Test laboratories and manufacturers need to look inside castings, batteries and assemblies without cutting them open. They need an industrial CT positioning system: a machine that holds the part, two X-ray tubes and two detectors in exact relation while the part is scanned from all sides. A small machine builder makes it to order, each one for a single customer's shielded room, which is kept at 20 °C and entered through an interlocked door.

The customer chooses the X-ray equipment, which must be carried as supplied:

- a 240 kV microfocus tube, 320 mm from rear flange to focus
- a 450 kV tube, 600 mm long, 90 kg, oil cooled
- a flat panel, 410 x 410 mm active, 25 kg
- a line detector, 820 mm long, 11 kg

Either tube must work with either detector, without refitting. Small specimens need high magnification; large ones must be seen whole. Moving units must stop before they collide, even if the control fails.

The maker has machining, sheet-metal, welding and assembly shops, and outside suppliers for castings, machine bases, mouldings, printed parts, coatings, electronics and motion components.

| Need | Target or limit |
|---|---|
| Yearly volume | 10 |
| Heaviest part | 80 kg |
| Widest part seen whole | 500 mm |
| Height scanned in one clamping | 750 mm |
| Magnification, 50 mm specimen, microfocus tube | at least 40 |
| Relative speed of part and source along the beam | 100 mm/s |
| Other linear moves | 50 mm/s |
| Scan rotation | 10 rpm, endless |
| Repeatability, linear moves | 10 µm |
| Free floor, with cables | 5.5 x 2.2 m |
| Ceiling | 3.0 m |
| Total mass | 13 t |
| Heaviest single lift | 9 t |

# The design

**What the brief asks of the structure**

The hard case is a small specimen at 40 times magnification: any drift between focus, part and panel is enlarged on the image. The heavy cases are 80 kg on the part's axis, and tubes or detectors hanging from a lift. I estimate each lift's load at 205 kg (2.0 kN), to be confirmed by weighing.

**1. Turn the part, not the X-rays**

A ring that carries tube and panel round a still part is the alternative. Even the least distance for 40 times on a 50 mm specimen (25 mm from focus to axis, 1,000 mm to the panel) makes the panel sweep a 1.95 m circle, which leaves 125 mm a side of the 2.2 m floor for the panel's housing and the ring. The 90 kg tube and its cables would swing too. So the part turns about a vertical axis between two columns.

**2. Seven axes, with the source column fixed**

- The part moves along the beam, across it, and turns.
- Source and detectors each have a lift.
- The detectors also shift sideways by ±250 mm.
- The detector column travels along the beam.

The source column stays put because it carries the stiff high-voltage bundles. A fixed detector column would save an axis, but moving it in brings the panel from 1,968 to 1,168 mm from the upper focus. That gives (1,968/1,168)² = 2.8 times the intensity.

The part's axis can stand 42 to 1,442 mm from the upper focus. The greatest magnification is 1,968/42 = 47.

**3. Change tube and detector by lifting**

Swapping tubes sideways would need another axis. Instead the tubes sit one above the other, 283 mm apart, and the line detector hangs 318 mm below the panel's centre. The source lift travels 1,000 mm and the detector lift 1,075 mm, so every pairing can be brought level.

**4. Granite for bed and columns**

A welded steel bed grows about 12 µm per metre and kelvin, granite about 6. Over 1.93 m that is 23 against 12 µm for one kelvin. Cast iron needs a pattern and a very large machine for ten beds a year. Granite comes lapped, with threaded inserts.

The bed is 4,600 x 1,250 x 450 mm and 7.72 t. The columns are separate, which keeps the heaviest lift under 9 t. A bevel takes 54 kg off the top of the source column. Six 40 kN mounts carry 11.5 t, on average 11,500 x 9.81/6 = 18.8 kN each.

**5. One pair of bed rails for two carriages**

Part and detector column share two size 45 rails, 460 mm apart, so both follow the same line. One rail bears on a lapped shoulder and the other is set parallel. Each carriage has its own 40 x 10 ball screw.

The price is that they can meet. A two-channel switch opens with 213 mm left between the saddles, and two polyurethane buffers touch at 210 mm. The lowered line detector would reach the table's cover at 190 mm, so the buffers have 20 mm in which to stop everything.

The 6 N m servos push with 2π x 6 x 0.9/0.010 = 3.4 kN. That is far more than about a tonne of column needs, and at peak torque, 2.5 times the rated, the buffers must take 8.5 kN.

**6. Lifts that hold without power**

Both lifts use the same rails and drive. The detector lift's screw is 75 mm longer and its drive sits that much higher, because with equal screws the microfocus tube and the line detector would scan only 677 of the 750 mm. A 2.39 N m servo with a 5:1 gearhead gives 11.5 N m, and so 2π x 11.5 x 0.9/0.010 = 6.5 kN against 2.0 kN.

A ball screw runs back under load: 2,010 x 0.010/2π = 3.2 N m at the screw, or 0.64 N m at the motor. The 3.2 N m brake holds five times that. A safety nut catches the load if the balls fail.

The source blocks stand 380 mm apart in height. With all 2.0 kN hung 0.6 m out, each block sees 1.2/0.38/2 = 1.6 kN against a rating of 49.5 kN.

**7. Reaching the microfocus tube over the table**

The tube must overhang so that the platter can pass under its nose. Its shelf ends 57 mm short of the platter's edge at the closest position.

The shelf is 16 mm aluminium with two ribs, 20 mm thick and 60 mm high. At 420 mm out, the bare plate has a second moment of 260 x 16³/12 = 89,000 mm⁴; with the ribs screwed on as one section it is 3.0 million. I still expect about 0.17 mm of sag, to be tested and calibrated out.

**8. A direct-drive table**

A worm drive would hold without power, but brings backlash and wear into every projection. A 150 mm ring motor turns the spindle directly, on a crossed roller bearing.

An 80 kg cylinder 500 mm across has ½ x 80 x 0.25² = 2.5 kg m²; with the turning parts it is about 2.9. Reaching 10 rpm in one second takes 2.9 x 1.05 = 3.0 N m, plus bearing friction, of the rated 9.

Two opposite heads read the encoder ring, which cancels most run-out. A 250 mm chuck sits on a 400 mm platter, whose tapped holes take fixtures when the chuck is off.

**9. Shaping and stopping the beam**

A tungsten aperture limits the 450 kV fan to 21° each side. Two tungsten jaws open from 0.4 mm, for the line detector, to 44 mm, for the panel. Lead 10 mm thick lines the detector masks and passes e^(-0.403 x 11.3) = 1 % at 300 keV.

**10. Materials and making at ten a year**

No piece earns a mould or pattern.

- **Saddles:** routed from 50 mm 7075-T6 plate, bought stretched so that the part's saddle stays flat once its channel is cut.
- **Plates and housings of the slides:** 6061-T6, milled or routed, then anodised. Pocket corners are radiused for the cutter.
- **Drive housings:** bearing seat and motor pilot are bored on one axis.
- **Table housing and C45 spindle:** turned, with the critical seats in one chucking.
- **Covers, box and trays:** 2 mm DC01, laser-cut, bent and powder-coated. Inside bend radii equal the sheet's thickness.
- **Hood of the shift motor:** printed in PA12, because its tapered, rounded shape suits no sheet.
- **Bought:** granite, rails, screws, bearings, motors, scales, chuck, bellows, drag chains and tungsten blocks.

Long trays, switch rails and scales have one round hole and three slots, since threads so far apart, most of them inserts in stone, wander more than a clearance hole allows.

**11. Cables and hoses**

Six drag chains serve the moving units. Cables end at a box behind the bed with 30 sockets of nine kinds that do not mate with each other. The high-voltage bundles are too stiff for a chain, so they are clamped at the source slide and hang to the floor.

**12. Assembly and service**

1. Level the bed; fit rails, blocks, screws and motors.
2. Fit both saddles and the cross slide.
3. Build each lift on its lying column and prove the brake.
4. Crane the columns onto two locating pins each, and fix each with four M16 bolts; close the cover round the detector column's foot.
5. Mount tubes, collimator and detectors.
6. Build the table on the bench and pin it to the cross plate.
7. Fit the table's cover, bellows, chains and cables; test the stops and the door's circuit, and calibrate.

Covers split in two, so they come off with table and column in place. The 127 mm encoder ring must come off before the spindle can pass the stator's 116 mm bore.

**13. Check against the brief**

| Target | Verdict |
|---|---|
| 80 kg | Met by ratings: 785 N on a 135 kN bearing; at full cross travel the axis is 200 mm off centre, inside rails at 230 mm |
| 500 mm wide | Met: about 650 mm on the line detector |
| 750 mm high | Met by all four pairings: 925 mm from the chuck's face with 450 kV tube and line detector; on a stand, 1,000 mm with microfocus tube and panel, 677 + 75 = 752 mm with microfocus tube and line detector, and 722 mm of lift plus at least 60 mm of the panel's field with 450 kV tube and panel |
| Magnification 40 | Met as drawn: 47, where the panel shows 410/47 = 9 mm of the specimen at a time; open until the stopping distance of the tube barriers is known |
| Either tube, either detector | Met, within the heights above |
| 100 and 50 mm/s, 10 rpm | Met by drive ratings: 100 mm/s on a 10 mm lead is 600 rpm, of 1,200 W/6 N m = 1,900 rpm; a lift's 50 mm/s is 300 x 5 = 1,500 rpm, of 750 W/2.39 N m = 3,000 rpm; cross slide and shift turn at 600 rpm, of 400 W/1.27 N m = 3,000 rpm. At 10 rpm the ring motor generates about 9/4 x 1.05 = 2.4 V of its 48 V, and no cable turns with the table, so rotation is endless |
| 10 µm repeatability | To be tested; each of the six linear axes has an absolute scale |
| Stop before collision | Between the two saddles: to be tested at full speed and thrust. A 500 mm part reaches at most 250 - 42 = 208 mm behind the upper focus, and the 450 kV tube's collimator ends 388 mm behind it. But nothing except the control keeps a specimen clear of the microfocus tube, which misses the target: light barriers round that tube must brake the drives and then cut their torque, on a circuit of their own, since the part's saddle has no brake and would coast. Their stopping distance has to be worked out and tested, and may cost magnification, since 40 times allows the axis no further than 1,968/40 = 49 mm from the focus, against 42 mm now |
| Floor 5.5 x 2.2 m | Met: about 4.9 x 1.9 m with cables |
| Ceiling 3.0 m | Met: 2.754 m, at the top of the detector lift's motor |
| 13 t in all, 9 t a lift | Met: 11.5 t estimated, 7.72 t |

Weak spots I accept:

- The microfocus beam goes no lower than 208 mm above the chuck's face, so small specimens stand on a post.
- With the panel at its nearest, the part's axis can be no further than 682 mm from the focus.
- Aluminium saddles rely on the room's steady temperature.
- The lift screws are open, and only the interlocked door guards them. Its interlock therefore acts on both channels of the safety relay: opening the door cuts the high voltage and the torque of all drives, and drops the lifts' brakes. With the door open, an enabling switch on a lead from the cabinet gives back the torque and frees the lifts' brakes while it is held, but never the high voltage, and the drives' safe speed limit allows 10 mm/s and 1 rpm.

Open point, not yet in the model that follows:

- Tube barriers: they hold up release, since the tube could be hit.

design.py (build123d, millimetres) builds the pieces and their assembly, and ends with product, the parts list, where each made piece names the folder of its shop programs. Its other words: bodies: what moves as one, the first standing still; joins: how the copies of a body hold; joints: a tree, each at 0 in the pose drawn; couples: gears, screws, belts and cables; cables: drawn only; order: each copy with the way it comes from, and how far; show: about six seconds of the product at work; slings: cloth or cord fast to two bodies; carries: the load of its use; yearly: how many are made in a year; spec: the ratings, loads, sizes and flows of such a product; drives: what moves each axis; tools: tool points with their payload. Part 1 of 5:

FILE: design.py
"""Seven-axis CT positioning system on a granite bed, with two X-ray tubes, a rotary table, a flat panel and a line detector."""
import math
from collections import defaultdict, namedtuple
from contextlib import contextmanager
from types import SimpleNamespace as Sizes

from build123d import *


class Slab(namedtuple("Slab", "x y z")):
    """A plate or bar, by its spans in the frame of its sub-assembly."""
    size = property(lambda self: tuple(high - low for low, high in self))
    centre = property(lambda self: Vector(*((high + low) / 2 for low, high in self)))
    at = property(lambda self: Pos(self.centre))
    opposite = property(lambda self: Pos(self.centre.X, -self.centre.Y, self.centre.Z))


RIGHT, LEFT, REAR, FRONT, UP, DOWN = (Vector(*v) for v in ((1, 0, 0), (-1, 0, 0), (0, 1, 0), (0, -1, 0), (0, 0, 1), (0, 0, -1)))
BOTH = (-1, 1)

# ---- Screws and fits
Thread = namedtuple("Thread", "pitch core clear sink_d head_d key")
METRIC = {3: Thread(0.5, 2.5, 3.4, 6.5, 5.5, 2.5), 4: Thread(0.7, 3.3, 4.5, 8, 7, 3), 5: Thread(0.8, 4.2, 5.5, 10, 8.5, 4),
          6: Thread(1, 5, 6.6, 11, 10, 5), 8: Thread(1.25, 6.8, 9, 14, 13, 6), 10: Thread(1.5, 8.5, 11, 17.5, 16, 8),
          12: Thread(1.75, 10.2, 13.5, 20, 18, 10), 16: Thread(2, 14, 17.5, 26, 24, 14)}  # ISO 4762 and ISO 273
BUTTON_HEAD = {4: (7.6, 2.2, 2.5), 5: (9.5, 2.75, 3)}  # ISO 7380: across, high, key
LENGTHS = (6, 8, 10, 12, 16, 20, 25, 30, 35, 40, 45, 50, 60, 70, 80, 100, 120)
WASHER = Sizes(bore=17, d=30, t=3)  # ISO 7089 M16
LARGE_WASHER = {6: (6.4, 17, 3), 8: (8.4, 21, 4)}  # DIN 7349: bore, across, thick
CLINCH = Sizes(hole={4: 5.4, 5: 6.4}, d={4: 7.9, 5: 8.7}, height=2, shank=0.9)  # self-clinching nuts
LEAD_IN = 0.5
SLIP = 0.04  # play of a pilot in its bore
TIGHT = 0.01  # a k5 journal in its bearing
NIP = 0.5  # the paired outer rings stand out of their seat, so that the cap clamps them
SHEET, BRACKET = 2, 6  # covers and brackets; the inside radius of a bend is one thickness
PIN = Sizes(grip=0.025, play=0.03, land=1 / 6, waist=2 / 3, tip=1 / 4)  # locating pins: both fits, and the head's shape in diameters
KEY = Sizes(size=(50, 12, 8), slot=58, corner=4, along_rail=(-390, 0, 390))  # DIN 6885 B, half sunk, as datum edges
# A screw in a slot bears on its flanks only, and is tightened to 1.5 N m (M4) or 2.5 N m (M5)
SLOT = Sizes(travel=3, fixed=1)  # a switch rail, tray or scale is placed by its second screw, and the others stand in slots
SHOULDER = Sizes(width=20, height=6)  # the lapped datum edge of a master rail on granite

# ---- Lubrication
NIPPLE = Sizes(thread=6, stub=5.5, key=7, collar=3, neck=4.5, bead=6.5, height=10.5, square=9, elbow=8.5)  # DIN 71412 A and C
FITTING = Sizes(d=10, length=20, elbow=10.5)

# ---- Granite
BED_TOP = 550
BED = Slab((-1930, 2670), (-625, 625), (100, BED_TOP))
BED_GRAMS = 7_720_000  # granite weighs 3.05 g a cubic centimetre
BED_CHANNEL = Sizes(x=(-1215, 2508), half=160)
BED_DUCT = Sizes(x=(-1187, 2484), d=42, z=BED_TOP - 33)  # cable bores to the rear face
MOUNT = Sizes(side=200, pad_d=170, pad_t=20, x=(-1450, 370, 2190), y=450)
COLUMN = Sizes(top=2685, depth=320, crown=185, bevel=430, channel=150, edge=3)
BOLT_POCKET = Sizes(pitch=230, width=74, height=165, depth=70)
SOURCE_COLUMN = Sizes(face=-1422, foot=BED_TOP, width=440, floor=75, inserts=(680, 1545), turn=0, grams=805_000)
DETECTOR_COLUMN = Sizes(face=1572, foot=660, width=400, floor=55, inserts=(630, 1465), turn=180, grams=690_000)
INSERT = Sizes(d=40, length=60, edge=1, thread=20, core=17.5, depth=36, drilled=44)
SPARE_INSERT = Sizes(d=12, length=20, thread=6, x=(-180, -246), z=1017)  # for accessories, on the detector column

# ---- Profile rails: rail section, hole pitch, screw and its counterbore; height over the block; block sizes, tapped holes and grease port
GUIDE_45 = Sizes(size=45, width=45, height=38, waist=33, pitch=105, screw=(12, 40), sink=17, top=60, gap=9.5, kn=77.6, grams=2790,
                 block_w=120, block_l=139, steel_l=97, holes=(80, 100), thread=12, deep=18, port=50)
GUIDE_35 = Sizes(size=35, width=34, height=29, waist=25, pitch=80, screw=(8, 30), sink=12, top=55, gap=7.5, kn=49.5, grams=1450,
                 block_w=70, block_l=112, steel_l=80, holes=(50, 50), thread=8, deep=10, port=45)
GUIDE_25 = Sizes(size=25, width=23, height=22, waist=17, pitch=60, screw=(6, 25), sink=9, top=40, gap=5.5, kn=26.5, grams=510,
                 block_w=48, block_l=84, steel_l=58, holes=(35, 35), thread=6, deep=7, port=31)

# ---- Servo motors: square flange, pilot, bolt circle and shaft to the usual frame sizes
SERVO_1200 = Sizes(watts=1200, side=110, length=220, flange=12, pilot=95, pcd=130, screw=8, shaft=19, shaft_l=55, plug=82,
                   plug_turn=90, torque=6, grams=6700)
SERVO_750 = Sizes(watts=750, side=80, length=180, flange=10, pilot=70, pcd=90, screw=6, shaft=19, shaft_l=35, plug=72,
                  plug_turn=0, torque=2.39, grams=3800)
SERVO_400 = Sizes(watts=400, side=60, length=115, flange=8, pilot=50, pcd=70, screw=5, shaft=14, shaft_l=30, plug=33,
                  plug_turn=90, torque=1.27, grams=1400)
PILOT_H = 3
MOTOR_PLUG = Sizes(d=20, length=75, inset=7)
GEARHEAD = Sizes(ratio=5, d=76, length=80, adapter=20, pilot=40, pcd=56, hub=30, collar=(36, 12), pinch=13.5, key_hole=8, efficiency=0.96)

# ---- Screw drives: DIN 69051 nut, journal and bearing rings, lock nut, drive end, circlip (DIN 471), and the housings round them
DRIVE_40 = Sizes(d=40, lead=10, kn=52.9, nut_d=63, nut_l=79, flange_d=93, flange_t=14, flats=70, pcd=78, nut_screw=8,
                 angles=(15, 45, 135, 165, 195, 225, 315, 345), journal=30, ring_d=62, ring_w=16, bearings=("7206", "6206"),
                 lock=(45, 16, 1.5), end=(24, 30), clip=(28.6, 1.5), coupling=56, width=130, centre=60, crown=58, drop=45,
                 belly=38, foot_screw=10, foot_y=52, cap_screw=6, foot_l=80, pinch=(6, 16), nut_pitch=50,
                 coupling_nm=30, buffer_l=35, safety_l=0, support_l=36, support_feet=(18,), servo=SERVO_1200, ratio=1)
DRIVE_32 = Sizes(d=32, lead=10, kn=47.1, nut_d=50, nut_l=78, flange_d=80, flange_t=12, flats=62, pcd=65, nut_screw=8,
                 angles=(0, 45, 135, 180, 225, 315), journal=25, ring_d=52, ring_w=15, bearings=("7205", "6205"),
                 lock=(38, 14, 1.5), end=(20, 28), clip=(23.9, 1.2), coupling=56, width=110, centre=60, crown=42, drop=45,
                 belly=38, foot_screw=8, foot_y=44, cap_screw=6, foot_l=70, pinch=(6, 16), nut_pitch=50,
                 coupling_nm=30, buffer_l=30, safety_l=30, support_l=56, support_feet=(14, 42), servo=SERVO_750, ratio=GEARHEAD.ratio)
DRIVE_20 = Sizes(d=20, lead=5, kn=15.2, nut_d=36, nut_l=41, flange_d=58, flange_t=10, flats=44, pcd=47, nut_screw=6,
                 angles=(0, 45, 135, 180, 225, 315), journal=15, ring_d=32, ring_w=9, bearings=("7002", "6002"),
                 lock=(25, 10, 1), end=(12, 16), clip=(14.3, 1), coupling=30, width=76, centre=32, crown=30, drop=32,
                 belly=24, foot_screw=6, foot_y=30, cap_screw=4, foot_l=50, pinch=(3, 10), nut_pitch=24,
                 coupling_nm=4.5, buffer_l=20, safety_l=0, support_l=36, support_feet=(18,), servo=SERVO_400, ratio=1)
CAP_T, BEARING_WALL, MOTOR_WALL, ROOM_CORNER = 10, 6, 14, 11
TRIP, OVERRUN = 2, 5  # past the end of a range: where the limit switch opens, and where the nut meets the buffer
for drive in (DRIVE_40, DRIVE_32, DRIVE_20):
    drive.journal_l = 2 * drive.ring_w + drive.lock[1] + 2
    drive.housing_l = drive.journal_l + drive.end[1] + drive.lead + drive.servo.shaft_l
    drive.cap_side, drive.cap_pitch = drive.ring_d + 16, drive.ring_d + 2
    drive.coupling_l = drive.housing_l - drive.journal_l - MOTOR_WALL - 6
    drive.hub_l = round(0.35 * drive.coupling_l)
    drive.shoulder_d, drive.coupling_way, drive.screw_way, drive.cap_bore = drive.ring_d - 5, drive.coupling + 4, drive.d + 4, drive.d + 6
    drive.floating_l = drive.ring_w + 4
    drive.race_d = drive.journal + round((drive.ring_d - drive.journal) / 3)
SCREW_EFFICIENCY = 0.9

# ---- Carriages, in the frame of their stage: x along the travel toward the motor, z up from the rails' seat
OBJECT_X, TABLE_X, COLUMN_X, SOURCE_Z, BEAM_Z = 82, -8, 1742, 1465, 1220
# Their plate is bought stretched (temper T651), so that it stays flat when a channel is cut; the shielded room is kept at 20 degrees C
OBJECT_SADDLE = Slab((-285, 285), (-488, 488), (GUIDE_45.top, GUIDE_45.top + 50))
COLUMN_SADDLE = Slab((-260, 260), (-370, 370), OBJECT_SADDLE.z)
LEAD_HOLE = (290, -325)  # through the object saddle
CROSS_LEAD_HOLE = (149, -26)  # through cross plate and table base, from the table's axis
CROSS_PLATE = Slab((-185, 185), (-160, 160), (GUIDE_25.top, GUIDE_25.top + 25))
SOURCE_PLATE = Slab((-265, 265), (-215, 215), (GUIDE_35.top, GUIDE_35.top + 30))
BEAM = Slab((-155, 155), (-510, 510), (GUIDE_35.top, GUIDE_35.top + 45))
CROSS_CHANNEL = 84
STRIP_HOLDER = Slab((470, OBJECT_SADDLE.y[1]), (-161, 161), (0, CROSS_PLATE.z[1]))
STRIP_GUIDE = Slab((-486, 486), (STRIP_HOLDER.y[1], 174), (0, 82))  # the cross bellows slide in its rebate
GUIDE_WAY = Sizes(ledge=10, port_d=40, port_x=435, port_z=32, screw_z=(18, 46))
GREASE_BLOCK = Slab((39, 139), (350, 370), (10, GUIDE_45.top))  # a gun reaches its nipples under the cover's edge
GREASE = Sizes(ports=range(62, 117, 18), z=20, pitch=84, block_lane=298, nut_lane=165)
CRASH_STOP = Sizes(y=45, z=80, key=36, stud=(10, 30), buffer=(40, 40), notch=(72, 654))  # two struts between the saddles

# ---- Scales and limit switches
SCALE = Sizes(width=40, height=12, gap=1, lift=1600, object=1520, column=1000, cross=700, lift_z=1585, lift_depth=-27, bed_y=325, cross_y=66)
READ_HEAD = Sizes(length=60, width=30, height=27, pitch=40)
HEAD_TOP = SCALE.height + SCALE.gap + READ_HEAD.height
SWITCH = Sizes(length=40, width=26, height=20, pitch=24, gap=2, slot=4, aside=52)  # aside: from a bed screw, clear of the nut's flange
SIDE = COLUMN.depth / 2
READER_ARM = Slab((-70, 70), (SIDE + HEAD_TOP, SOURCE_PLATE.y[1]), (-50, GUIDE_35.top))
SWITCH_RAIL = Sizes(z=(1105, 2425), width=20, t=10, depth=-22, screws=(-648, -216, 216, 648))
GAP_ARM = Sizes(closing=900, width=26, t=12, root=(-226, -174), lead_hole=-245, clip=-350)  # under the column saddle
CRASH_STOP.length = COLUMN_X + COLUMN_SADDLE.x[0] - OBJECT_X - OBJECT_SADDLE.x[1] - GAP_ARM.closing - OVERRUN - CRASH_STOP.buffer[1]
SWITCH_PLATE = Sizes(length=60, width=70, t=8, depth=-45, switch_depth=-60)
FLAG = Sizes(y=200, t=12, corner=7, screws=(92, 138), outline=((80, 55), (80, 30), (155, -45), (155, -75), (195, -75), (195, -30), (150, 15), (150, 55)))

# ---- Rotary table; heights from the housing's underside
TABLE_BASE = Sizes(side=320, t=35, rim=3, recess=280.1, corner=25, pitch=260)
TABLE = Sizes(d=280, height=113, lip=(262, 270, 6), encoder_room=(200, 21), neck=145, lead_room=(190, 56), pcd=240, bore=50)
TORQUE_MOTOR = Sizes(d=150, stack=25, z=30, air_d=116, gap=0.6, bore=98, winding=7.5, rim=3, slots=36, poles=42)
TABLE_BEARING = Sizes(bore=115, d=240, width=28, z=72, race=178, roller=8, inner_pcd=139, outer_pcd=217, grease_d=3)
ENCODER = Sizes(d=127.3, bore=80, taper=15, height=10, z=5, draw=1, pcd=100, gap=0.5, reader=(25, 35, 16))
ENCODER_HUB = Sizes(d=112, top=TORQUE_MOTOR.z - 2, pilot=(80, 4), pcd=64)
SPINDLE = Sizes(flange_d=164, flange_t=16, spigot=(64, 4), pcd=139, waist=108)
PLATTER = Sizes(d=400, t=19, groove=(256, 276, 5), recess=(100, 4), fixture_pcd=(300, 360), edge=2)
ADAPTER = Sizes(t=20, register=(200, 4), pcd=170)
CHUCK = Sizes(d=250, height=80, bore=80, pcd=224, jaw_w=28, jaw_l=95, jaw_h=30, slot=16)  # DIN 6350 register and bolt circle
HOLDER = Sizes(stem=75, d=150, height=90, bevel=14, socket=30, bore=25, screw=(8, 20))
POST = Sizes(d=68, bore=56, length=130, edge=1, play=0.2)
FOAM = Sizes(d=80, height=100)
SAMPLE = Sizes(d=26, height=24)
TABLE_PLUGS = (63, 15)  # heights of the motor's and the encoder's plug
PLUG = Sizes(d=20, reach=18, length=95, thread=16, pitch=1.5, stub=10, tapped=13, drilled=18, way=10, way_l=50)

# ---- Source slide, from the middle of the source plate's front face
SHELF = Sizes(z=(70, 86), length=572, root=190, tip=130, taper=(240, 400), blend=40)
GUSSET = Sizes(y=180, t=20, length=210, height=177, toe=24)
RIB = Sizes(y=120, t=20, root=120, height=60, level=(110, 440), tip=20, blend=30,
            root_screws=(20, 60, 100), screws=(50, 125, 200, 275, 350, 425, 490, 545))  # carries the shelf out to the riser
CHEEK = Slab((0, 82), (170, 190), (-200, -15))
CRADLE = Slab((CHEEK.x[1], CHEEK.x[1] + 20), (-300, 720), CHEEK.z)
BOOM = Slab((CRADLE.centre.X - 30, CRADLE.centre.X + 30), (-530, 210), (CHEEK.z[1], CHEEK.z[1] + 60))
CLAMP = Sizes(width=140, depth=55, height=44, bore=90, slit=2, y=-465, pitch=114, feet=72)
SLEEVE_BAND = Sizes(z=(-70, -30), t=1)
BUNDLE = Sizes(y=690, length=90)  # the clamped end of the 450 kV cables and oil hoses
POWER_TUBE = Sizes(z=-95, d=150, depth=175, y=(-170, 430), ear=(35, 12), screws=(-190, 380), port=90,
                   socket=(60, 120), socket_z=38, oil=(22, 25), oil_at=(135, 22))  # rear end, with both sockets and the oil ports
COLLIMATOR = Slab((292, 377), (-130, 130), (-260, SHELF.z[0]))
COLLIMATOR_ROOM = Sizes(wall=22, depth=70, corner=14, port=104)
COLLIMATOR_FRONT = Slab((COLLIMATOR.x[1], COLLIMATOR.x[1] + 10), COLLIMATOR.y, COLLIMATOR.z)
FILTER = Sizes(width=180, height=165, t=2, window=(164, 64), corner=12, stop=(8, 36, 36), stop_z=68)
FILTER_LEDGE = Sizes(size=(8, 120, 18), lip=6, play=0.3, pitch=90)
RISER = Slab((477, 567), (-92, 92), (SHELF.z[1], SHELF.z[1] + 30))
MICRO_TUBE = Sizes(x=467, z=188, d=110, body=150, head=(90, 130), focus=320, foot=(90, 176, 12), pump=(85, 104, 170),
                   water=(32, -14), cover=(88, 6), cover_pcd=74, nose_pcd=98, screw_head=(7, 4))
BOOT_ROWS = ((0, -24, 146), (-50, -26, 142), (-235, -62, 68))  # station, drop, side
CAMERA = Sizes(body=(40, 50, 55), lens=(40, 55), foot=(80, 5), pitch=66)
CAMERA_STAND = (40, 80, 37)
SLEEVE_ROWS = ((0, 0, 22, 90), (8, -5, 130, 112), (28, 40, 255, 140), (44, 130, 318, 152), (20, 230, 280, 146), (-20, 335, 200, 120))  # x, y, z, d

# ---- Inside the collimator, from the middle of its floor, 130 mm from the focus
APERTURE = Sizes(side=136, t=15, window=(112, 40), corner=3, pitch=112, sight_d=6)  # bounds the fan at 21 degrees to each side
MONITOR = Slab((APERTURE.t, APERTURE.t + 16), (-30, 30), (24, 54))  # above the imaged field, behind a sight hole of its own
JAW_GAP = Sizes(least=0.4, drawn=30, most=44)  # a fan for the line detector; a cone for the panel, far and near
JAW = Slab((33, 53), (-75, 102), (JAW_GAP.drawn / 2, JAW_GAP.drawn / 2 + 50))
JAW_TRAVEL = tuple((gap - JAW_GAP.drawn) / 2 for gap in (JAW_GAP.least, JAW_GAP.most))
JAW_STAGE = Sizes(y=87, width=30, base=8, dovetail=(12, 16, 6), axis=22, screw=6, lead=1, carriage=30, end=12, motor=(28, 45), rotor=14,
                  pitch=18, play=0.1)
JAW_STAGE.stops = tuple(JAW.centre.Z + end + side * (JAW_STAGE.carriage / 2 + JAW_STAGE.play) for side, end in zip(BOTH, JAW_TRAVEL))

# ---- Detector frame, from the panel plate's front face at the beam's middle
PANEL_PLATE = Slab((0, 20), (-295, 415), (-155, 468))
SILL = Slab((-115, 0), (-460, 460), (-128, -113))
FRAME_SIDE = Slab((-57, 0), (PANEL_PLATE.y[0], PANEL_PLATE.y[0] + 15), (SILL.z[1], PANEL_PLATE.z[1]))
MASK = Slab((FRAME_SIDE.x[0] - 20, FRAME_SIDE.x[0]), PANEL_PLATE.y, FRAME_SIDE.z)
LINER_T = 10  # lead behind mask and slit plates: it passes 1 % at 300 keV
MASK_LINER = Slab((MASK.x[1], MASK.x[1] + LINER_T), (MASK.y[0] + 16, MASK.y[1] - 16), (MASK.z[0] + 1, MASK.z[1] - 1))
WINDOW = Sizes(width=440, height=435, z=128, corner=12, active=410)
FRAME_TOP = Slab((-87, PANEL_PLATE.x[1]), (-300, 520), (PANEL_PLATE.z[1], PANEL_PLATE.z[1] + 20))
PANEL = Slab((-44, 0), (-270, 390), (-103, 457))
PANEL_LAYERS = Sizes(window=2, sensor=12, board=38)  # depths of their seats in the case
PANEL_FEET = ((-220, 410), (330, 410), (300, -50))  # three-point mount
PANEL_CAMERA = (-5, 290)
PANEL_PORT = Sizes(y=300, z=260, d=40)
HOOD_RELIEF = Sizes(depth=9, length=55, width=84, corner=12)
LINE_END = Slab((-100, -27), (440, 455), (-338, SILL.z[0]))
SHIELD_T, SLIT, SLIT_Z = 8, 4, -190
LINE_BACK = Slab((LINE_END.x[1], LINE_END.x[1] + SHIELD_T), (-LINE_END.y[1], LINE_END.y[1]), LINE_END.z)
UPPER_JAW = Slab((LINE_END.x[0] - SHIELD_T, LINE_END.x[0]), LINE_BACK.y, (SLIT_Z + SLIT / 2, LINE_END.z[1]))
LOWER_JAW = Slab(UPPER_JAW.x, LINE_BACK.y, (LINE_END.z[0], SLIT_Z - SLIT / 2))
LINE_FLOOR = Slab((SILL.x[0], -12), SILL.y, (LINE_END.z[0] - 12, LINE_END.z[0]))
SLIT_LINER = (LINER_T, 878, 58)
LINE_MODULE = Slab((-85, LINE_END.x[1]), (-410, 410), (SLIT_Z - 55, SLIT_Z + 45))
LINE_SOCKETS = {-222: "Panel socket", -254: "Switch socket", -286: "Supply socket"}  # data, a spare trigger input, 24 V
SOCKET_PLATE = Sizes(width=54, height=170, corner=5, z=-237, screws=(42, 156))
SERVICE_COVER = Sizes(side=28, corner=3, z=-187, pitch=18, way=14)
HOOD = Sizes(side=78, wall=3, corner=20, nose=12, ear=(26, 52), ear_t=16, outlet=24, outlet_z=155)
HOOD_ROWS = ((0, 0, HOOD.side), (115, -12, 96), (215, -38, 90))  # station, drop, height

# ---- Covers, bellows and drag chains
OBJECT_COVER = Sizes(length=580, width=980, height=150, top=745, window=(344, 944), ports=((162, 75), (135, 440)),
                     screw_x=155, screw_z=624, seam=-20, corner=14, slit=(3, 20), slit_at=(252, 611))
COLUMN_COVER = Sizes(length=524, width=800, height=115, top=695, play=2, screw_y=(90, 320), seam=0)
HALVES, SEAM = {-1: "front", 1: "rear"}, 0.6  # each cover slides off in two halves, with table and column in place
COVER_POST = Sizes(size=(20, 60, OBJECT_COVER.top - SHEET - BED_TOP - OBJECT_SADDLE.z[1]), x=(-193, 206), pitch=240)
BRACKET_BLOCK = Slab((-30, 30), (COLUMN_SADDLE.y[1], COLUMN_COVER.width / 2 - SHEET), (68, 124))  # backs the column chain's bracket
COVER_NOTCH = Sizes(half=350, z=612)  # clears rails, scales and screws
BELLOWS = Sizes(half=372, z=(566, 680), pleat=24, cloth=1, frame=2, ear=398, screw_y=387, screw_z=(615, 660), ends=(-1365, 2510))
STRIP = Sizes(half=170, pleat=17, tab=18, pleats=18)
END_PLATE = Sizes(top=400, base=435, foot=(125, 50), hole=6.5)  # wide holes in the feet find the bed's inserts
# A chain's radius is that of its pivots, and at least 7.5 diameters of its thickest cable
SOURCE_CHAIN = Sizes(radius=75, high=36, wide=75, fixed=305, moving=380, pitch=50, tabs="side")
DETECTOR_CHAIN = Sizes(radius=100, high=36, wide=75, fixed=143, moving=488, pitch=50, tabs="outer")
OBJECT_CHAIN = Sizes(radius=125, high=40, wide=70, fixed=490, moving=450, pitch=46, tabs="lower")
CROSS_CHAIN = Sizes(radius=48, high=22, wide=45, fixed=260, moving=200, pitch=30, tabs="lower")
COLUMN_CHAIN = Sizes(radius=100, high=26, wide=125, fixed=550, moving=120, pitch=30, tabs="lower")
SHIFT_CHAIN = Sizes(radius=75, high=22, wide=45, fixed=210, moving=150, pitch=30, tabs="lower")
CHAINS = dict(source=SOURCE_CHAIN, detector=DETECTOR_CHAIN, object=OBJECT_CHAIN, cross=CROSS_CHAIN, column=COLUMN_CHAIN, shift=SHIFT_CHAIN)
for chain in CHAINS.values():
    chain.loop = 2 * chain.radius + chain.high
CHAIN = Sizes(wall=1.5, tab=30, tab_t=3, pitch=18)
CHAIN_ANCHOR = (70, 50, SOURCE_PLATE.y[1] - SIDE)
OBJECT_BRACKET = Sizes(leg=110, arm=90, width=40)
TABLE_BRACKET = Sizes(leg=94, arm=118, width=40)
COLUMN_BRACKET = Sizes(leg=100, arm=118, width=40)
LIFT_BRACKET = Sizes(leg=60, arm=230, width=70)
SHIFT_BRACKET = Sizes(leg=44, arm=82, width=40)
GROMMET = Sizes(hole=40, bore=32, d=48, lip=2)
CLIP = Sizes(side=18, height=17, bore=5.4, z=12, heights=(1730, 2100), on_cover=595, on_beam=(-410, -380))
P_CLIP = Sizes(bore=12, band=1.2, width=10, legs=2.6, screw=14, end=19, y=74, heights=range(800, 2301, 300))
LUG = Sizes(palm=8.5, t=1.7, tube=4.8, barrel=7, end=16, washer=(5.3, 10, 0.6))  # 4 mm2 ring terminal and DIN 6798 washer
EARTH_BAR = Sizes(size=(180, 20, 8), z=930, pitch=20,
                  leads=("column saddle", "beam", "lift bracket", "rear cover", "supply", "column bracket", "front cover"))
TRAY = Sizes(length=1650, width=110, flange=30, lip=50, z=490, screws=(-750, -250, 250, 750))
GENERATOR_PLUG = Sizes(d=100, grip=90, cone=(60, 30, 220), places=((-1500, 950), (-100, 925), (-100, 1045)))
STOP_BRACKET = Sizes(leg=50, arm=80, width=68)
STOP = Sizes(side=68, height=53, collar=(30, 20), head=(40, 19), y=-70, z=1440, holes=(40, 54))

# ---- Connector box on the bed's rear face
BOX = Sizes(length=740, width=220, depth=120, lid=24, x=600, z=250, rows=(32, 82), columns=(*range(-335, -234, 50), *range(-155, 330, 44)),
            outlets=(-285, 115, 275))
PARTITION = Slab((-200, -190), (SHEET - BOX.width / 2, BOX.width / 2 - SHEET), (-BOX.depth, -2 * SHEET))  # walls off the 325 V room
OUTLET = Sizes(flange=(140, 45), body=(120, 43), cutout=(112, 36), screws=(130, 32), t=5, height=29)  # size 24 B
SOCKET = Sizes(thread=16, pitch=1.5, play=0.4, stub=9, nut_t=2.8, nuts={16: ("Socket nut", 19), 20: ("Servo socket nut", 24)})
# Each kind of circuit has a connector that mates with no other: its sizes, its count on the box, and the cabinet connector that it is wired to
Connector = namedtuple("Connector", "d height thread grams count outlet name")
CONNECTORS = {"Servo socket": Connector(28, 60, 20, 160, 6, 0, "hybrid servo connector M23, 630 V 20 A, 8 poles"),
              "Table socket": Connector(20, 50, 16, 45, 1, 1, "connector M12, T-coded, 63 V 12 A, 4 poles"),
              "Supply socket": Connector(20, 50, 16, 45, 2, 1, "connector M12, L-coded, for 24 V, 5 poles"),
              "Panel socket": Connector(22, 32, 16, 50, 4, 1, "hybrid connector M17 for Ethernet and 24 V, 12 poles"),
              "Switch socket": Connector(20, 50, 16, 45, 6, 2, "connector M12, A-coded, 4 poles"),
              "Safety socket": Connector(20, 50, 16, 45, 3, 2, "connector M12, B-coded, 5 poles"),
              "Scale socket": Connector(20, 50, 16, 45, 6, 2, "connector M12, A-coded, 8 poles"),
              "Ring socket": Connector(20, 50, 16, 45, 1, 2, "connector M12, A-coded, 12 poles"),
              "Collimator socket": Connector(20, 50, 16, 45, 1, 2, "connector M12, A-coded, 17 poles")}
BOARD = Sizes(length=130, width=70, t=1.6, holes=(120, 60), hole_d=3.2, terminals=range(-45, 46, 18), terminal_y=27)
STANDOFF = Sizes(d=4.2, length=8)


# ================================================================ Layout tools

def frame(origin, x=RIGHT, z=UP):
    return Plane(origin, x_dir=x, z_dir=z).location


def toward(at, way):
    return Plane(at, z_dir=way).location


def point(place, *p):
    return (place * Pos(*p)).position


def heading(place, way):
    return point(place, *way) - place.position


def grid(a, b):
    return [(i * a / 2, j * b / 2) for i in BOTH for j in BOTH]


def circle(d, angles):
    """Points on a bolt circle."""
    return [(d / 2 * math.cos(math.radians(a)), d / 2 * math.sin(math.radians(a))) for a in angles]


Drilling = namedtuple("Drilling", "kind size at way depth sink through")  # kind: clear, tap, ream or clinch; in the piece's coordinates
PLACES, HOLES, KEYWAYS, BODIES = (defaultdict(list) for _ in range(4))
ORDER, JOINS, JOINTS, COUPLES, DRIVES, SLINGS, CABLES, STANDARD = [], [], [], [], [], [], [], {}
BENCH = [ORDER]  # the list of steps that is being written: the main order, or that of a sub-assembly
LUGS = {}  # for each earth lug, its mouth and a point straight before it
PRESS_STEPS = {}  # for each sheet, the steps in which its clinch nuts go in


def copy_of(piece, place, body):
    PLACES[piece].append(place)
    BODIES[body].append(name := f"{piece}-{len(PLACES[piece])}")
    return name


def place_of(copy):
    piece, _, number = copy.rpartition("-")
    return PLACES[piece][int(number) - 1]


def body_of(copy):
    return next(body for body, names in BODIES.items() if copy in names)


def step(names, way, travel=300):
    BENCH[-1].append({"put": list(names), "from": [round(v, 4) for v in way], "travel": travel})
    return names


def fit(piece, place, body, way, travel=300):
    """Puts one copy in its place, coming from the given way."""
    return step([copy_of(piece, place, body)], way, travel)[0]


@contextmanager
def sub_assembly(name, way, travel=400):
    BENCH.append([])
    yield
    steps = BENCH.pop()
    BENCH[-1].append({"group": name, "steps": steps})
    step(["@" + name], way, travel)


def note_hole(copy, kind, size, at, way, depth, sink=0, through=False):
    home = place_of(copy).inverse()
    at, way = (tuple(round(v, 3) + 0 for v in p) for p in (point(home, *at), heading(home, way)))
    hole, holes = Drilling(kind, size, at, way, round(depth, 2), round(sink, 2), through), HOLES[copy.rpartition("-")[0]]
    if hole not in holes:
        holes.append(hole)


def screws(size, place, points, way, layers, into, sunk=False, bite=None, through=0, kind="Cap", length=None, travel=0, hole="tap"):
    """A hole series and its screws. Points lie on the outer face of the first of the layers, (copy, thickness) each;
    bite is the length in the thread, and through the thickness of a piece that is tapped right through.
    All screws but the earth screws are set with medium threadlocker."""
    way, grip, bite = heading(place, way), sum(t for _, t in layers), bite or 1.75 * size
    if sunk:
        length = length or max(n for n in LENGTHS if n <= grip - size - 0.5 + bite)
        sink = grip + bite - length
    else:
        length, sink = min(LENGTHS, key=lambda n: abs(n - grip - bite - 0.1)), 0
        bite = length - grip
    piece, names = f"{kind} screw M{size}x{length}", []
    STANDARD[piece] = f"{'ISO4762' if kind == 'Cap' else 'ISO7380'} M{size}x{length}"
    for p in points:
        top, below = point(place, *p), 0
        names.append(copy_of(piece, Plane(top - way * sink, z_dir=way).location, body_of(into)))
        for copy, t in layers:
            note_hole(copy, "clear", size, top - way * below, -way, t, 0 if below else sink, True)
            below += t
        note_hole(into, hole, size, top - way * grip, -way, through or math.ceil(bite + 2 * METRIC[size].pitch), 0, bool(through))
    return step(names, way, travel or length + sink + 5)


def fit_sheet(piece, place, body, way, travel=300):
    """Puts a sheet in its place; its clinch nuts are pressed in on the bench before."""
    with sub_assembly(f"{piece.lower()} {len(PLACES[piece]) + 1} with nuts", way, travel):
        sheet = fit(piece, place, body, UP)
        PRESS_STEPS[sheet] = BENCH[-1]
    return sheet


def sheet_screws(place, points, way, layers, sheet, size=4):
    """Screws into clinch nuts on the far face of a sheet."""
    depth, piece = sum(t for _, t in layers) + SHEET, f"Clinch nut M{size}"
    STANDARD[piece] = f"CLINCH M{size}"
    BENCH.append(PRESS_STEPS[sheet])
    nuts = step([copy_of(piece, place * toward(Vector(*p) - way * depth, -way), body_of(sheet)) for p in points], heading(place, -way), 20)
    BENCH.pop()
    JOINS.extend([nut, sheet, "press"] for nut in nuts)
    screws(size, place, points, way, layers, sheet, bite=SHEET + CLINCH.height + 0.75, through=SHEET, kind="Button", hole="clinch")


def washer_screws(size, place, points, way, layer, into):
    """Large washers carry the heads over the slot of a profile."""
    t = LARGE_WASHER[size][2]
    for p in points:
        washer = fit(f"Large washer M{size}", place * toward(p, way), body_of(into), heading(place, way), 20)
        screws(size, place_of(washer), [(0, 0, t)], UP, [(washer, t), layer], into, bite=2.5 * size)


def dowels(d, place, points, way, tight):
    """A round and a diamond pin, pressed to the floor of their holes in one piece; gives a function that reams the piece which slips over them."""
    way, spots = heading(place, way), [point(place, *p) for p in points]
    pins = [copy_of(f"{kind} pin {d}", frame(at - way * 2 * d, spots[1] - spots[0], way), body_of(tight)) for kind, at in zip(("Locating", "Diamond"), spots)]
    for at, pin in zip(spots, step(pins, way, 4 * d)):
        note_hole(tight, "ream", d, at, -way, 2 * d)
        JOINS.append([pin, tight, "press"])
    return lambda loose: [note_hole(loose, "ream", d, at, way, d + 2) for at in spots]


def datum_keys(place, points, way, carrier):
    """Keys bonded in their slots; a rail or block is pushed against them before its screws are tightened."""
    places = [place * frame(p, RIGHT, way) for p in points]
    KEYWAYS[carrier.rpartition("-")[0]] += [place_of(carrier).inverse() * at for at in places]
    keys = step([copy_of("Datum key", at, body_of(carrier)) for at in places], heading(place, way), 20)
    JOINS.extend([key, carrier, "glue"] for key in keys)


def grease_port(piece, place, into, through=0):
    """Screws a nipple or a line's fitting into its port; gives the place where a line leaves it."""
    way = heading(place, UP)
    note_hole(into, "tap", NIPPLE.thread, place.position, -way, through or math.ceil(NIPPLE.stub), through=bool(through))
    fit(piece, place, body_of(into), way, 10)
    return point(place, FITTING.length, 0, FITTING.elbow) if piece == "Grease elbow" else point(place, 0, 0, FITTING.length)


# ================================================================ The six linear stages

def stage(name, place, on, moves, guide, gauge, blocks, drive, nut_x, travel, speed, screw, screw_y=0, master=-1):
    axis_z = guide.top - drive.drop
    shoulder = nut_x + drive.nut_l / 2 + drive.flange_t + travel[1] + OVERRUN + drive.buffer_l + CAP_T
    support = nut_x - drive.nut_l / 2 - drive.safety_l + travel[0] - OVERRUN - drive.buffer_l
    return Sizes(name=name, at=place, on=on, moves=moves, guide=guide, gauge=gauge, blocks=blocks, drive=drive, nut_x=nut_x, travel=travel,
                 speed=speed, screw=screw, screw_y=screw_y, axis_z=axis_z, floor=axis_z - drive.centre, shoulder=shoulder, support=support,
                 thread_l=shoulder - support + drive.support_l - drive.ring_w - 2, master=master, up=heading(place, UP), along=heading(place, RIGHT))


OBJECT = stage("object travel", frame((OBJECT_X, 0, BED_TOP), LEFT), "bed", "object saddle",
               GUIDE_45, 460, (-205, 205), DRIVE_40, 205, (-900, 500), 100, "Object ball screw", 85)
TRAVEL = stage("column travel", frame((COLUMN_X, 0, BED_TOP)), "bed", "detector column",
               GUIDE_45, OBJECT.gauge, (-185, 0, 185), DRIVE_40, 200, (-760, 40), 50, "Column ball screw", OBJECT.screw_y, -OBJECT.master)
CROSS = stage("cross slide", frame((TABLE_X, 0, BED_TOP + OBJECT_SADDLE.z[1]), REAR), "object saddle", "cross plate",
              GUIDE_25, 230, (-110, 110), DRIVE_20, 0, (-200, 200), 50, "Cross ball screw")
SOURCE = stage("source lift", frame((SOURCE_COLUMN.face, 0, SOURCE_Z), UP, RIGHT), "bed", "source slide",
               GUIDE_35, 240, (-190, 190), DRIVE_32, 169, (-450, 550), 50, "Lift ball screw")
LIFT = stage("detector lift", frame((DETECTOR_COLUMN.face, 0, BEAM_Z), UP, LEFT), "detector column", "detector beam",
             GUIDE_35, SOURCE.gauge, (-115, 115), DRIVE_32, 114, (-150, 925), 50, "Detector ball screw")
SHIFT = stage("detector shift", frame((DETECTOR_COLUMN.face - BEAM.z[1], 0, BEAM_Z), FRONT, LEFT), "detector beam", "detector frame",
              GUIDE_25, CROSS.gauge, (-130, 130), DRIVE_20, 112, (-250, 250), 50, "Shift ball screw")
BED_RAIL = Sizes(length=3675, middle=545)
LIFT_RAIL = Sizes(length=1960, middle=1695)
CROSS_RAIL = Sizes(length=900)

WORLD = Location()
ON_SOURCE = Pos(point(SOURCE.at, 0, 0, SOURCE_PLATE.z[1]))
ON_PANEL = Pos(point(SHIFT.at, 0, 0, GUIDE_25.top + PANEL_PLATE.size[0]))
ON_TABLE = Pos(point(CROSS.at, 0, 0, CROSS_PLATE.z[1] + TABLE_BASE.t))
ON_TUBE = ON_SOURCE * Pos(MICRO_TUBE.x, 0, MICRO_TUBE.z)
ON_CLAMP = ON_SOURCE * Pos(BOOM.x[1] + CLAMP.depth, CLAMP.y, BOOM.centre.Z)
ON_BUNDLE = ON_SOURCE * frame((CRADLE.x[1] + CLAMP.depth, BUNDLE.y, POWER_TUBE.z), RIGHT, REAR)
ON_POWER_TUBE = ON_SOURCE * Pos(CRADLE.x[1], 0, POWER_TUBE.z)
IN_COLLIMATOR = ON_SOURCE * Pos(COLLIMATOR.x[1] - COLLIMATOR_ROOM.depth, 0, COLLIMATOR.centre.Z)
ON_BOX = frame((BOX.x, BED.y[1], BOX.z), RIGHT, FRONT)
PLATTER_Z = TABLE_BEARING.z + TABLE_BEARING.width + SPINDLE.flange_t
CHUCK_Z = PLATTER_Z + PLATTER.t + ADAPTER.t
GAP_SWITCH = Vector(OBJECT_X + OBJECT_SADDLE.x[1] + GAP_ARM.closing + TRIP - COLUMN_X, 0, GUIDE_45.top - SWITCH.gap - SWITCH.height)
BELLOWS_SPANS = {"left": (BELLOWS.ends[0], OBJECT_X - OBJECT_COVER.length / 2, 52),
                 "middle": (OBJECT_X + OBJECT_COVER.length / 2, COLUMN_X - COLUMN_COVER.length / 2, 44),
                 "rear": (COLUMN_X + COLUMN_COVER.length / 2, BELLOWS.ends[1], 34)}  # from, to, pleats
SOURCE_CHAIN.at = frame((-1600, -SOURCE_PLATE.y[1] - SOURCE_CHAIN.wide, 1910), DOWN, RIGHT)
BEAM_BACK = DETECTOR_COLUMN.face - BEAM.z[0]
DETECTOR_CHAIN.at = frame((BEAM_BACK + DETECTOR_CHAIN.loop, 390, 1788), DOWN, LEFT)
SHIFT_CHAIN.at = frame((BEAM_BACK - 2, -60, BEAM_Z + BEAM.x[1]), REAR)
OBJECT_CHAIN.at = frame((-528, 505, BED_TOP))
CROSS_CHAIN.at = frame((267, -270, OBJECT_COVER.top), REAR)
COLUMN_CHAIN.at = frame((2050, 540, BED_TOP), LEFT)


def on_screw(s, x):
    """A frame on a stage's screw: z along it toward the motor, y up from the rails' seat."""
    return s.at * frame((x, s.screw_y, s.axis_z), REAR, RIGHT)


def on_motor(s):
    gearing = GEARHEAD.length + GEARHEAD.adapter if s.drive.ratio > 1 else 0
    return on_screw(s, s.shoulder + s.drive.housing_l + gearing) * Rot(0, 0, s.drive.servo.plug_turn)


def pocket_x(column):
    return [-column.width / 2 + side * BOLT_POCKET.pitch / 2 for side in BOTH]


def shoulder_y(s):
    """The span of the datum edge that lies inside a master rail."""
    edge = (s.gauge - s.guide.width) / 2
    return edge - SHOULDER.width, edge


# ================================================================ Features

def block(x, y, z, mode=Mode.ADD):
    with Locations(Slab(x, y, z).at):
        Box(*Slab(x, y, z).size, mode=mode)


def rod(d, low, high, place=WORLD, mode=Mode.ADD):
    with Locations(place * Pos(0, 0, (low + high) / 2)):
        Cylinder(d / 2, high - low, mode=mode)


def outline(points, plane=Plane.XY):
    return Face(Wire.make_polygon([plane.from_local_coords(p) for p in points]))


def turned(profile, place=WORLD):
    """A solid of revolution from (diameter, height) corners."""
    return Solid.revolve(outline([(d / 2, z) for d, z in profile], Plane.XZ), 360, Axis.Z).moved(place)


def seat(d, depth, at, way):
    """Cuts a bore with its lead-in."""
    add(turned([(0, 0), (d + 2 * LEAD_IN, 0), (d, LEAD_IN), (d, depth), (0, depth)], toward(at, way)), mode=Mode.SUBTRACT)


def drill_depth(hole):
    """Depth of the full diameter of the drill that goes before a tap or reamer."""
    return hole.depth + (0 if hole.through else 3 * METRIC[hole.size].pitch if hole.kind == "tap" else 1)


def drill(piece):
    """Cuts the piece's hole series: clearance holes, counterbores, tapped holes, holes for dowels and clinch nuts, and slots for keys."""
    cutters = []
    for hole in HOLES[piece]:
        thread = METRIC[hole.size]
        d = thread.clear if hole.kind == "clear" else CLINCH.hole[hole.size] if hole.kind == "clinch" else hole.size
        steps = [(thread.sink_d, 0), (thread.sink_d, hole.sink)] if hole.sink else []
        steps += [(d, hole.sink), (d, hole.depth)]
        if not hole.through:
            pilot = thread.core if hole.kind == "tap" else d - 0.2
            steps += [(pilot, hole.depth), (pilot, drill_depth(hole))]
        cutters.append(turned([(0, 0), *steps, (0, steps[-1][1])], toward(hole.at, hole.way)))
    if cutters:
        add(cutters, mode=Mode.SUBTRACT)
    for at in KEYWAYS[piece]:
        with BuildSketch(Plane(at), mode=Mode.PRIVATE) as slot:
            RectangleRounded(KEY.slot, KEY.size[1], KEY.corner)
        extrude(slot.sketch, amount=KEY.size[2] / 2, dir=heading(at, DOWN), mode=Mode.SUBTRACT)


def slotted_holes(piece):
    """The screw holes along a long piece, without the round one that places it."""
    row = sorted(hole for hole in HOLES[piece] if hole.kind == "clear")
    return row[:SLOT.fixed] + row[SLOT.fixed + 1:]


def cut_slots(piece):
    """Draws those holes and their counterbores out along x."""
    for hole in slotted_holes(piece):
        for d, depth in ((METRIC[hole.size].sink_d, hole.sink), (METRIC[hole.size].clear, hole.depth)):
            if depth:
                with BuildSketch(Plane(hole.at, x_dir=RIGHT, z_dir=hole.way), mode=Mode.PRIVATE) as slot:
                    SlotCenterToCenter(SLOT.travel, d)
                extrude(slot.sketch, amount=depth, dir=hole.way, mode=Mode.SUBTRACT)


def folded(corners, t, plane):
    """The section of a sheet with square bends, from the corners of one face; the metal lies to the left."""
    corners = [Vector(*p) for p in corners]
    lefts = [UP.cross((b - a).normalized()) for a, b in zip(corners, corners[1:])]
    inner = [p + n * t for p, n in zip(corners, [lefts[0], *(a + b for a, b in zip(lefts, lefts[1:])), lefts[-1]])]
    section = outline([*corners, *inner[::-1]])
    for k in range(1, len(corners) - 1):
        radii = (2 * t, t) if lefts[k - 1].cross(lefts[k]).Z > 0 else (t, 2 * t)
        for p, radius in zip((corners[k], inner[k]), radii):
            section = section.fillet_2d(radius, section.vertices().sort_by_distance(p)[:1])
    return plane * section


def tray(length, width, height):
    """A sheet with four flanges folded down; its outer face lies on z = 0, and its corners are open."""
    for plane, span, run in ((Plane.XZ, length, width), (Plane.YZ, width, length)):
        section = folded([(span / 2, -height), (span / 2, 0), (-span / 2, 0), (-span / 2, -height)], SHEET, plane)
        extrude(section, amount=run / 2 - 2 * SHEET, both=True)


def plate(piece, size):
    """A rectangular plate or bar about its middle, with its holes."""
    with BuildPart() as part:
        Box(*size)
        drill(piece)
    return part.part


def slotted_bar(piece, size):
    """A long bar about its middle, fixed at one hole and slotted at the others."""
    with BuildPart() as part:
        Box(*size)
        drill(piece)
        cut_slots(piece)
    return part.part


def angle_bracket(piece, bracket):
    """An L whose arm runs along +x under z = 0, and whose leg hangs down at x = 0."""
    with BuildPart() as part:
        extrude(folded([(bracket.arm, 0), (0, 0), (0, -bracket.leg)], BRACKET, Plane.XZ), amount=bracket.width / 2, both=True)
        drill(piece)
    return part.part


# ================================================================ Granite, bought lapped and with its threaded inserts bonded in

def make_granite_bed():
    with BuildPart() as bed:
        block(BED.x, BED.y, (-BED.size[2], 0))
        chamfer(bed.edges(), 5)
        block(BED_CHANNEL.x, (-BED_CHANNEL.half, BED_CHANNEL.half), (OBJECT.floor, 0), Mode.SUBTRACT)
        block([BED_RAIL.middle + side * BED_RAIL.length / 2 for side in BOTH], shoulder_y(TRAVEL), (0, SHOULDER.height))
        for x in BED_DUCT.x:
            rod(BED_DUCT.d, BED_CHANNEL.half, BED.y[1], toward((x, 0, BED_DUCT.z - BED_TOP), REAR), Mode.SUBTRACT)
        drill("Granite bed")
    return bed.part


def make_column(piece, column):
    height = COLUMN.top - column.foot
    with BuildPart() as part:
        side = [(0, 0), (0, height), (-COLUMN.crown, height), (-column.width, height - COLUMN.bevel), (-column.width, 0)]
        extrude(outline(side, Plane.XZ), amount=SIDE, both=True)
        chamfer(part.edges(), COLUMN.edge)
        block((SOURCE.floor, 0), (-COLUMN.channel / 2, COLUMN.channel / 2), (0, height), Mode.SUBTRACT)
        block((0, SHOULDER.height), shoulder_y(SOURCE), [LIFT_RAIL.middle - column.foot + side * LIFT_RAIL.length / 2 for side in BOTH])
        for x in SPARE_INSERT.x if column is DETECTOR_COLUMN else ():
            rod(SPARE_INSERT.d + 0.2, 0, SPARE_INSERT.length, toward((x, SIDE, SPARE_INSERT.z), FRONT), Mode.SUBTRACT)
        for y in BOTH:
            with BuildSketch(Plane.XZ.offset(y * SIDE)):  # arched pockets for the foot bolts
                with Locations([(x, column.floor + BOLT_POCKET.height - BOLT_POCKET.width / 2) for x in pocket_x(column)]):
                    Circle(BOLT_POCKET.width / 2)
                    Rectangle(BOLT_POCKET.width, BOLT_POCKET.height - BOLT_POCKET.width / 2, align=(Align.CENTER, Align.MAX))
            extrude(amount=-y * BOLT_POCKET.depth, mode=Mode.SUBTRACT)
            for z in column.inserts:
                rod(INSERT.d + 0.2, 0, INSERT.length, toward((-column.width / 2, y * SIDE, z), FRONT * y), Mode.SUBTRACT)
        drill(piece)
    return part.part


def make_levelling_mount():
    with BuildPart() as mount:
        block((-MOUNT.side / 2, MOUNT.side / 2), (-MOUNT.side / 2, MOUNT.side / 2), (0, BED.z[0] - MOUNT.pad_t))
        fillet(mount.edges().filter_by(Axis.Z), 15)
        rod(MOUNT.pad_d, 0, BED.z[0])
        with BuildSketch(Plane.XZ.offset(MOUNT.side / 2)), Locations((0, 40)):  # the wedge's screw
            RegularPolygon(14, 6)
        extrude(amount=15)
    return mount.part


def make_lifting_insert():
    with BuildPart() as insert:
        rod(INSERT.d, -INSERT.length, 0)
        chamfer(insert.edges().filter_by(GeomType.CIRCLE), INSERT.edge)
        rod(INSERT.thread, -INSERT.depth, 0, mode=Mode.SUBTRACT)
        rod(INSERT.core, -INSERT.drilled, 0, mode=Mode.SUBTRACT)
    return insert.part


# ================================================================ Guides and screw drives

def rail_section(guide, play=0):
    w, n, h = guide.width / 2 + play, guide.waist / 2 + play, guide.height
    half = [(w, 0), (w, 0.45 * h), (n, 0.58 * h), (n, 0.68 * h), (w, 0.8 * h), (w, 0.95 * h + play), (w - 0.05 * h, h + play)]
    return outline(half + [(-y, z) for y, z in half[::-1]], Plane.YZ)


def make_rail(piece, guide, length):
    with BuildPart() as rail:
        extrude(rail_section(guide), amount=length / 2, both=True)
        drill(piece)
    return rail.part


def make_guide_block(guide):
    with BuildPart() as part:
        block((-guide.steel_l / 2, guide.steel_l / 2), (-guide.block_w / 2, guide.block_w / 2), (guide.gap, guide.top))
        block((-guide.block_l / 2, guide.block_l / 2), (1 - guide.width, guide.width - 1), (guide.gap, guide.top - 2))  # end caps and wipers
        extrude(rail_section(guide, 0.1), amount=guide.block_l, both=True, mode=Mode.SUBTRACT)
        drill(f"Guide block {guide.size}")
    return part.part


def make_ball_screw(s):
    """The shoulder for the fixed bearings lies on z = 0, the thread below it."""
    drive, (groove_d, clip_t) = s.drive, s.drive.clip
    groove = -s.thread_l - drive.ring_w
    with BuildPart() as screw:
        rod(drive.d, -s.thread_l, 0)
        rod(drive.journal + TIGHT, groove, 2 * drive.ring_w - 2)
        rod(drive.journal, 0, drive.journal_l)
        rod(drive.end[0], 0, drive.journal_l + drive.end[1])
        rod(groove_d, groove - 2, groove)
        rod(drive.journal, groove - 5, groove - clip_t - 0.1)
        ends = screw.edges().filter_by(GeomType.CIRCLE).sort_by(Axis.Z)
        chamfer([ends[0], ends[-1]], LEAD_IN)
    return screw.part

def make_ball_nut(drive):
    with BuildPart() as nut:
        rod(drive.flange_d, 0, drive.flange_t)
        Box(drive.flange_d, drive.flats, 2 * drive.flange_t, mode=Mode.INTERSECT)
        rod(drive.nut_d - SLIP, -drive.nut_l, 0)
        rod(drive.nut_d - 1, -drive.nut_l - drive.safety_l, 0)  # a lift's safety nut takes the load if the balls fail
        rod(drive.d, -drive.nut_l - drive.safety_l, drive.flange_t, mode=Mode.SUBTRACT)
        drill(f"Ball nut {drive.d}")
    return nut.part


def make_nut_housing(drive):
    with BuildPart() as housing:
        block((-drive.width / 2, drive.width / 2), (-drive.belly, drive.drop), (-drive.nut_l, 0))
        seat(drive.nut_d, drive.nut_l, (0, 0, 0), DOWN)
        drill(f"Nut housing {drive.d}")
    return housing.part


def coupling_room(drive):
    """The pocket of a drive housing in which lock nut and coupling are reached."""
    half = drive.coupling / 2 + 5
    return Slab((-half, half), (-half, drive.crown), (2 * drive.ring_w + BEARING_WALL, drive.housing_l - MOTOR_WALL))


def make_drive_housing(drive):
    """Carries the paired bearings and the motor on one axis."""
    room = coupling_room(drive)
    with BuildPart() as housing:
        block((-drive.width / 2, drive.width / 2), (-drive.centre, drive.crown), (NIP, drive.housing_l))
        with BuildSketch(Plane.XZ.offset(-drive.crown)), Locations((0, room.centre.Z)):
            RectangleRounded(room.size[0], room.size[2], ROOM_CORNER)
        extrude(amount=room.size[1], mode=Mode.SUBTRACT)
        rod(drive.shoulder_d, 0, room.centre.Z, mode=Mode.SUBTRACT)
        rod(drive.coupling_way, room.centre.Z, drive.housing_l, mode=Mode.SUBTRACT)
        seat(drive.ring_d, 2 * drive.ring_w - NIP, (0, 0, NIP), UP)
        seat(drive.servo.pilot, PILOT_H + 1, (0, 0, drive.housing_l), DOWN)
        drill(f"Drive housing {drive.d}")
    return housing.part


def make_bearing_cap(drive):
    with BuildPart() as cap:
        with BuildSketch():
            RectangleRounded(drive.cap_side, drive.cap_side, 6)
            Circle(drive.cap_bore / 2, mode=Mode.SUBTRACT)
        extrude(amount=-CAP_T)
        drill(f"Bearing cap {drive.d}")
    return cap.part


def make_end_support(drive):
    """The floating bearing has 2 mm to slide each way."""
    with BuildPart() as support:
        block((-drive.width / 2, drive.width / 2), (-drive.centre, drive.ring_d / 2 + 9), (-drive.support_l, 0))
        rod(drive.screw_way, -drive.support_l, 0, mode=Mode.SUBTRACT)
        seat(drive.ring_d, drive.floating_l, (0, 0, -drive.support_l), UP)
        drill(f"End support {drive.d}")
    return support.part


def make_ring(bore, d, width):
    """A buffer, washer or coil."""
    with BuildPart() as ring:
        rod(d, 0, width)
        rod(bore, 0, width, mode=Mode.SUBTRACT)
    return ring.part


def raceway(drive, rows, d):
    """Where a bearing's rings meet; each row of balls is one ridge on the inner ring."""
    w = drive.ring_w
    ridges = [(d + rise * w, (row + at) * w) for row in range(rows) for rise, at in ((0, 0.2), (0.5, 0.4), (0.5, 0.6), (0, 0.8))]
    return [(d, 0), *ridges, (d, rows * w)]


def make_inner_ring(drive, rows):
    with BuildPart() as ring:
        add(turned([(drive.journal, 0), *raceway(drive, rows, drive.race_d - 0.1), (drive.journal, rows * drive.ring_w)]))
    return ring.part


def make_outer_ring(drive, rows):
    with BuildPart() as ring:
        add(turned([(drive.ring_d, 0), *raceway(drive, rows, drive.race_d), (drive.ring_d, rows * drive.ring_w)]))
    return ring.part


def make_buffer(drive):
    return make_ring(drive.screw_way, drive.nut_d - 1, drive.buffer_l)


def make_lock_nut(drive):
    d, length, _ = drive.lock
    with BuildPart() as nut:
        add(make_ring(drive.journal, d, length))
        with PolarLocations(d / 2, 4):
            Box(4, 5, 2 * length, mode=Mode.SUBTRACT)
    return nut.part


def make_circlip(drive):
    groove_d, t = drive.clip
    with BuildPart() as clip:
        add(make_ring(groove_d, drive.race_d - 1, t))
        block((0, drive.ring_d), (-2, 2), (0, t), Mode.SUBTRACT)
    return clip.part


def make_coupling(drive):
    """Two clamping hubs with a steel bellows between them."""
    length, hub = drive.coupling_l, drive.hub_l
    with BuildPart() as coupling:
        folds = [(drive.coupling - 2 - 6 * (k % 2), hub + (length - 2 * hub) * k / 8) for k in range(9)]
        add(turned([(0, 0), (drive.coupling, 0), (drive.coupling, hub), *folds, (drive.coupling, length - hub), (drive.coupling, length), (0, length)]))
        rod(drive.end[0], 0, hub, mode=Mode.SUBTRACT)
        rod(drive.coupling - 10, hub, length - hub, mode=Mode.SUBTRACT)
        rod(drive.servo.shaft, length - hub, length, mode=Mode.SUBTRACT)
        for z in (0, length - hub + 2):
            block((0, drive.coupling), (-0.5, 0.5), (z, z + hub - 2), Mode.SUBTRACT)
        drill(f"Coupling {drive.d}")
    return coupling.part


def motor_flange(servo):
    with Locations((0, 0, servo.flange / 2)):
        Box(servo.side, servo.side, servo.flange)
    rod(servo.pcd + 2.4 * servo.screw, 0, servo.flange, mode=Mode.INTERSECT)
    rod(servo.pilot - SLIP, -PILOT_H, 0)


def make_servo_case(servo):
    stator, plug_w = 0.75 * servo.length, 0.15 * servo.side
    with BuildPart() as case:
        motor_flange(servo)
        with BuildSketch(Plane.XY.offset(servo.flange)) as section:
            Rectangle(servo.side, servo.side)
            chamfer(section.vertices(), 0.31 * servo.side)
        extrude(amount=stator - servo.flange)
        rod(0.85 * servo.side, stator, servo.length)  # encoder, and the brake of a lift motor
        block((0, servo.plug), (-plug_w, plug_w), (stator + 4, servo.length - 4))  # keyed plug of the hybrid cable
        rod(servo.shaft + 0.1, -PILOT_H, stator, mode=Mode.SUBTRACT)
        rod(servo.side / 2 + 1, 19.9, stator - 14.9, mode=Mode.SUBTRACT)
        drill(f"Servo case {servo.watts}")
    return case.part


def make_servo_rotor(servo):
    stator = 0.75 * servo.length
    with BuildPart() as rotor:
        rod(servo.shaft, -servo.shaft_l, stator - 1)
        rod(servo.side / 2, 20, stator - 15)
        chamfer(rotor.edges().sort_by(Axis.Z)[0], LEAD_IN)
    return rotor.part


def make_motor_plug():
    d, length = MOTOR_PLUG.d, MOTOR_PLUG.length
    with BuildPart() as plug:
        add(turned([(0, 0), (d + 2, 0), (d + 2, 18), (d, 18), (d, length - 12), (d - 4, length), (0, length)]))
    return plug.part


def make_gearhead_case():
    with BuildPart() as case:
        motor_flange(SERVO_750)
        rod(GEARHEAD.d, 0, GEARHEAD.length)
        rod(GEARHEAD.pilot - SLIP, 0, GEARHEAD.length + PILOT_H)
        rod(SERVO_750.shaft + 0.1, -PILOT_H, 20, mode=Mode.SUBTRACT)
        rod(GEARHEAD.d - 16, 19.9, 55.1, mode=Mode.SUBTRACT)
        rod(GEARHEAD.hub + 0.1, 55, GEARHEAD.length + PILOT_H, mode=Mode.SUBTRACT)
        drill("Gearhead case")
    return case.part


def make_gearhead_carrier():
    with BuildPart() as carrier:
        rod(SERVO_750.shaft, -SERVO_750.shaft_l, 20)
        rod(GEARHEAD.d - 17, 20, 55)
        rod(15, 34, 55, mode=Mode.SUBTRACT)
    return carrier.part


def make_gearhead_sun():
    """The sun gear on a hollow shaft, whose slit collar grips the motor's shaft."""
    (collar_d, collar_l), shaft_end = GEARHEAD.collar, GEARHEAD.length + GEARHEAD.adapter - SERVO_750.shaft_l
    top = GEARHEAD.length + (GEARHEAD.adapter + collar_l) / 2
    with BuildPart() as sun:
        rod(14, 35, 56)
        rod(GEARHEAD.hub, 56, top)
        rod(collar_d, top - collar_l, top)
        rod(SERVO_750.shaft, shaft_end - 1, top, mode=Mode.SUBTRACT)
        block((0, collar_d), (-0.5, 0.5), (top - collar_l, top), Mode.SUBTRACT)
        drill("Gearhead sun")
    return sun.part


def make_motor_adapter():
    with BuildPart() as adapter:
        with BuildSketch():
            RectangleRounded(SERVO_750.side, SERVO_750.side, 6)
        extrude(amount=GEARHEAD.adapter)
        seat(GEARHEAD.pilot, GEARHEAD.adapter, (0, 0, 0), UP)
        seat(SERVO_750.pilot, PILOT_H + 1, (0, 0, GEARHEAD.adapter), DOWN)
        rod(GEARHEAD.key_hole, 0, SERVO_750.side / 2, toward((GEARHEAD.pinch, 0, GEARHEAD.adapter / 2), REAR), Mode.SUBTRACT)
        drill("Motor adapter")
    return adapter.part


# ================================================================ Carriages

def make_object_saddle():
    top, middle = OBJECT_SADDLE.size[2] / 2, OBJECT_X - TABLE_X
    with BuildPart() as saddle:
        Box(*OBJECT_SADDLE.size)
        block((middle - CROSS_CHANNEL / 2, middle + CROSS_CHANNEL / 2), OBJECT_SADDLE.y, (top + CROSS.floor, top), Mode.SUBTRACT)
        drill("Object saddle")
    return saddle.part


def make_column_saddle():
    return plate("Column saddle", COLUMN_SADDLE.size)


def make_cross_plate():
    return plate("Cross plate", CROSS_PLATE.size)


def make_source_plate():
    return plate("Source plate", SOURCE_PLATE.size)


def make_detector_beam():
    top = BEAM.size[2] / 2
    with BuildPart() as beam:
        Box(*BEAM.size)
        block((-CROSS_CHANNEL / 2, CROSS_CHANNEL / 2), BEAM.y, (top + SHIFT.floor, top), Mode.SUBTRACT)
        drill("Detector beam")
    return beam.part


def make_strip_holder():
    return plate("Strip holder", STRIP_HOLDER.size)


def make_strip_guide():
    (length, thickness, height), way = STRIP_GUIDE.size, GUIDE_WAY
    with BuildPart() as guide:
        Box(length, thickness, height)
        block(STRIP_GUIDE.x, (-thickness / 2, way.ledge - thickness / 2), (STRIP_HOLDER.z[1] - height / 2, height / 2), Mode.SUBTRACT)
        rod(way.port_d, -thickness, thickness, toward((-way.port_x, 0, way.port_z - height / 2), REAR), Mode.SUBTRACT)
        drill("Strip guide")
    return guide.part


def make_grease_block():
    return plate("Grease block", GREASE_BLOCK.size)


def make_stop_strut():
    with BuildPart() as strut:
        with BuildSketch():
            RegularPolygon(CRASH_STOP.key / 2, 6, major_radius=False)
        extrude(amount=CRASH_STOP.length)
        drill("Stop strut")
    return strut.part


def make_saddle_buffer():
    (d, length), (size, stud_l) = CRASH_STOP.buffer, CRASH_STOP.stud
    with BuildPart() as buffer:
        rod(d, 0, length)
        fillet(buffer.edges().sort_by(Axis.Z)[-1], 3)
        shank(size, stud_l / 2)
    return buffer.part


# ================================================================ Scales and switches

def make_scale(piece, length):
    return slotted_bar(piece, (length, SCALE.width, SCALE.height))


def make_read_head():
    return plate("Read head", (READ_HEAD.length, READ_HEAD.width, READ_HEAD.height))
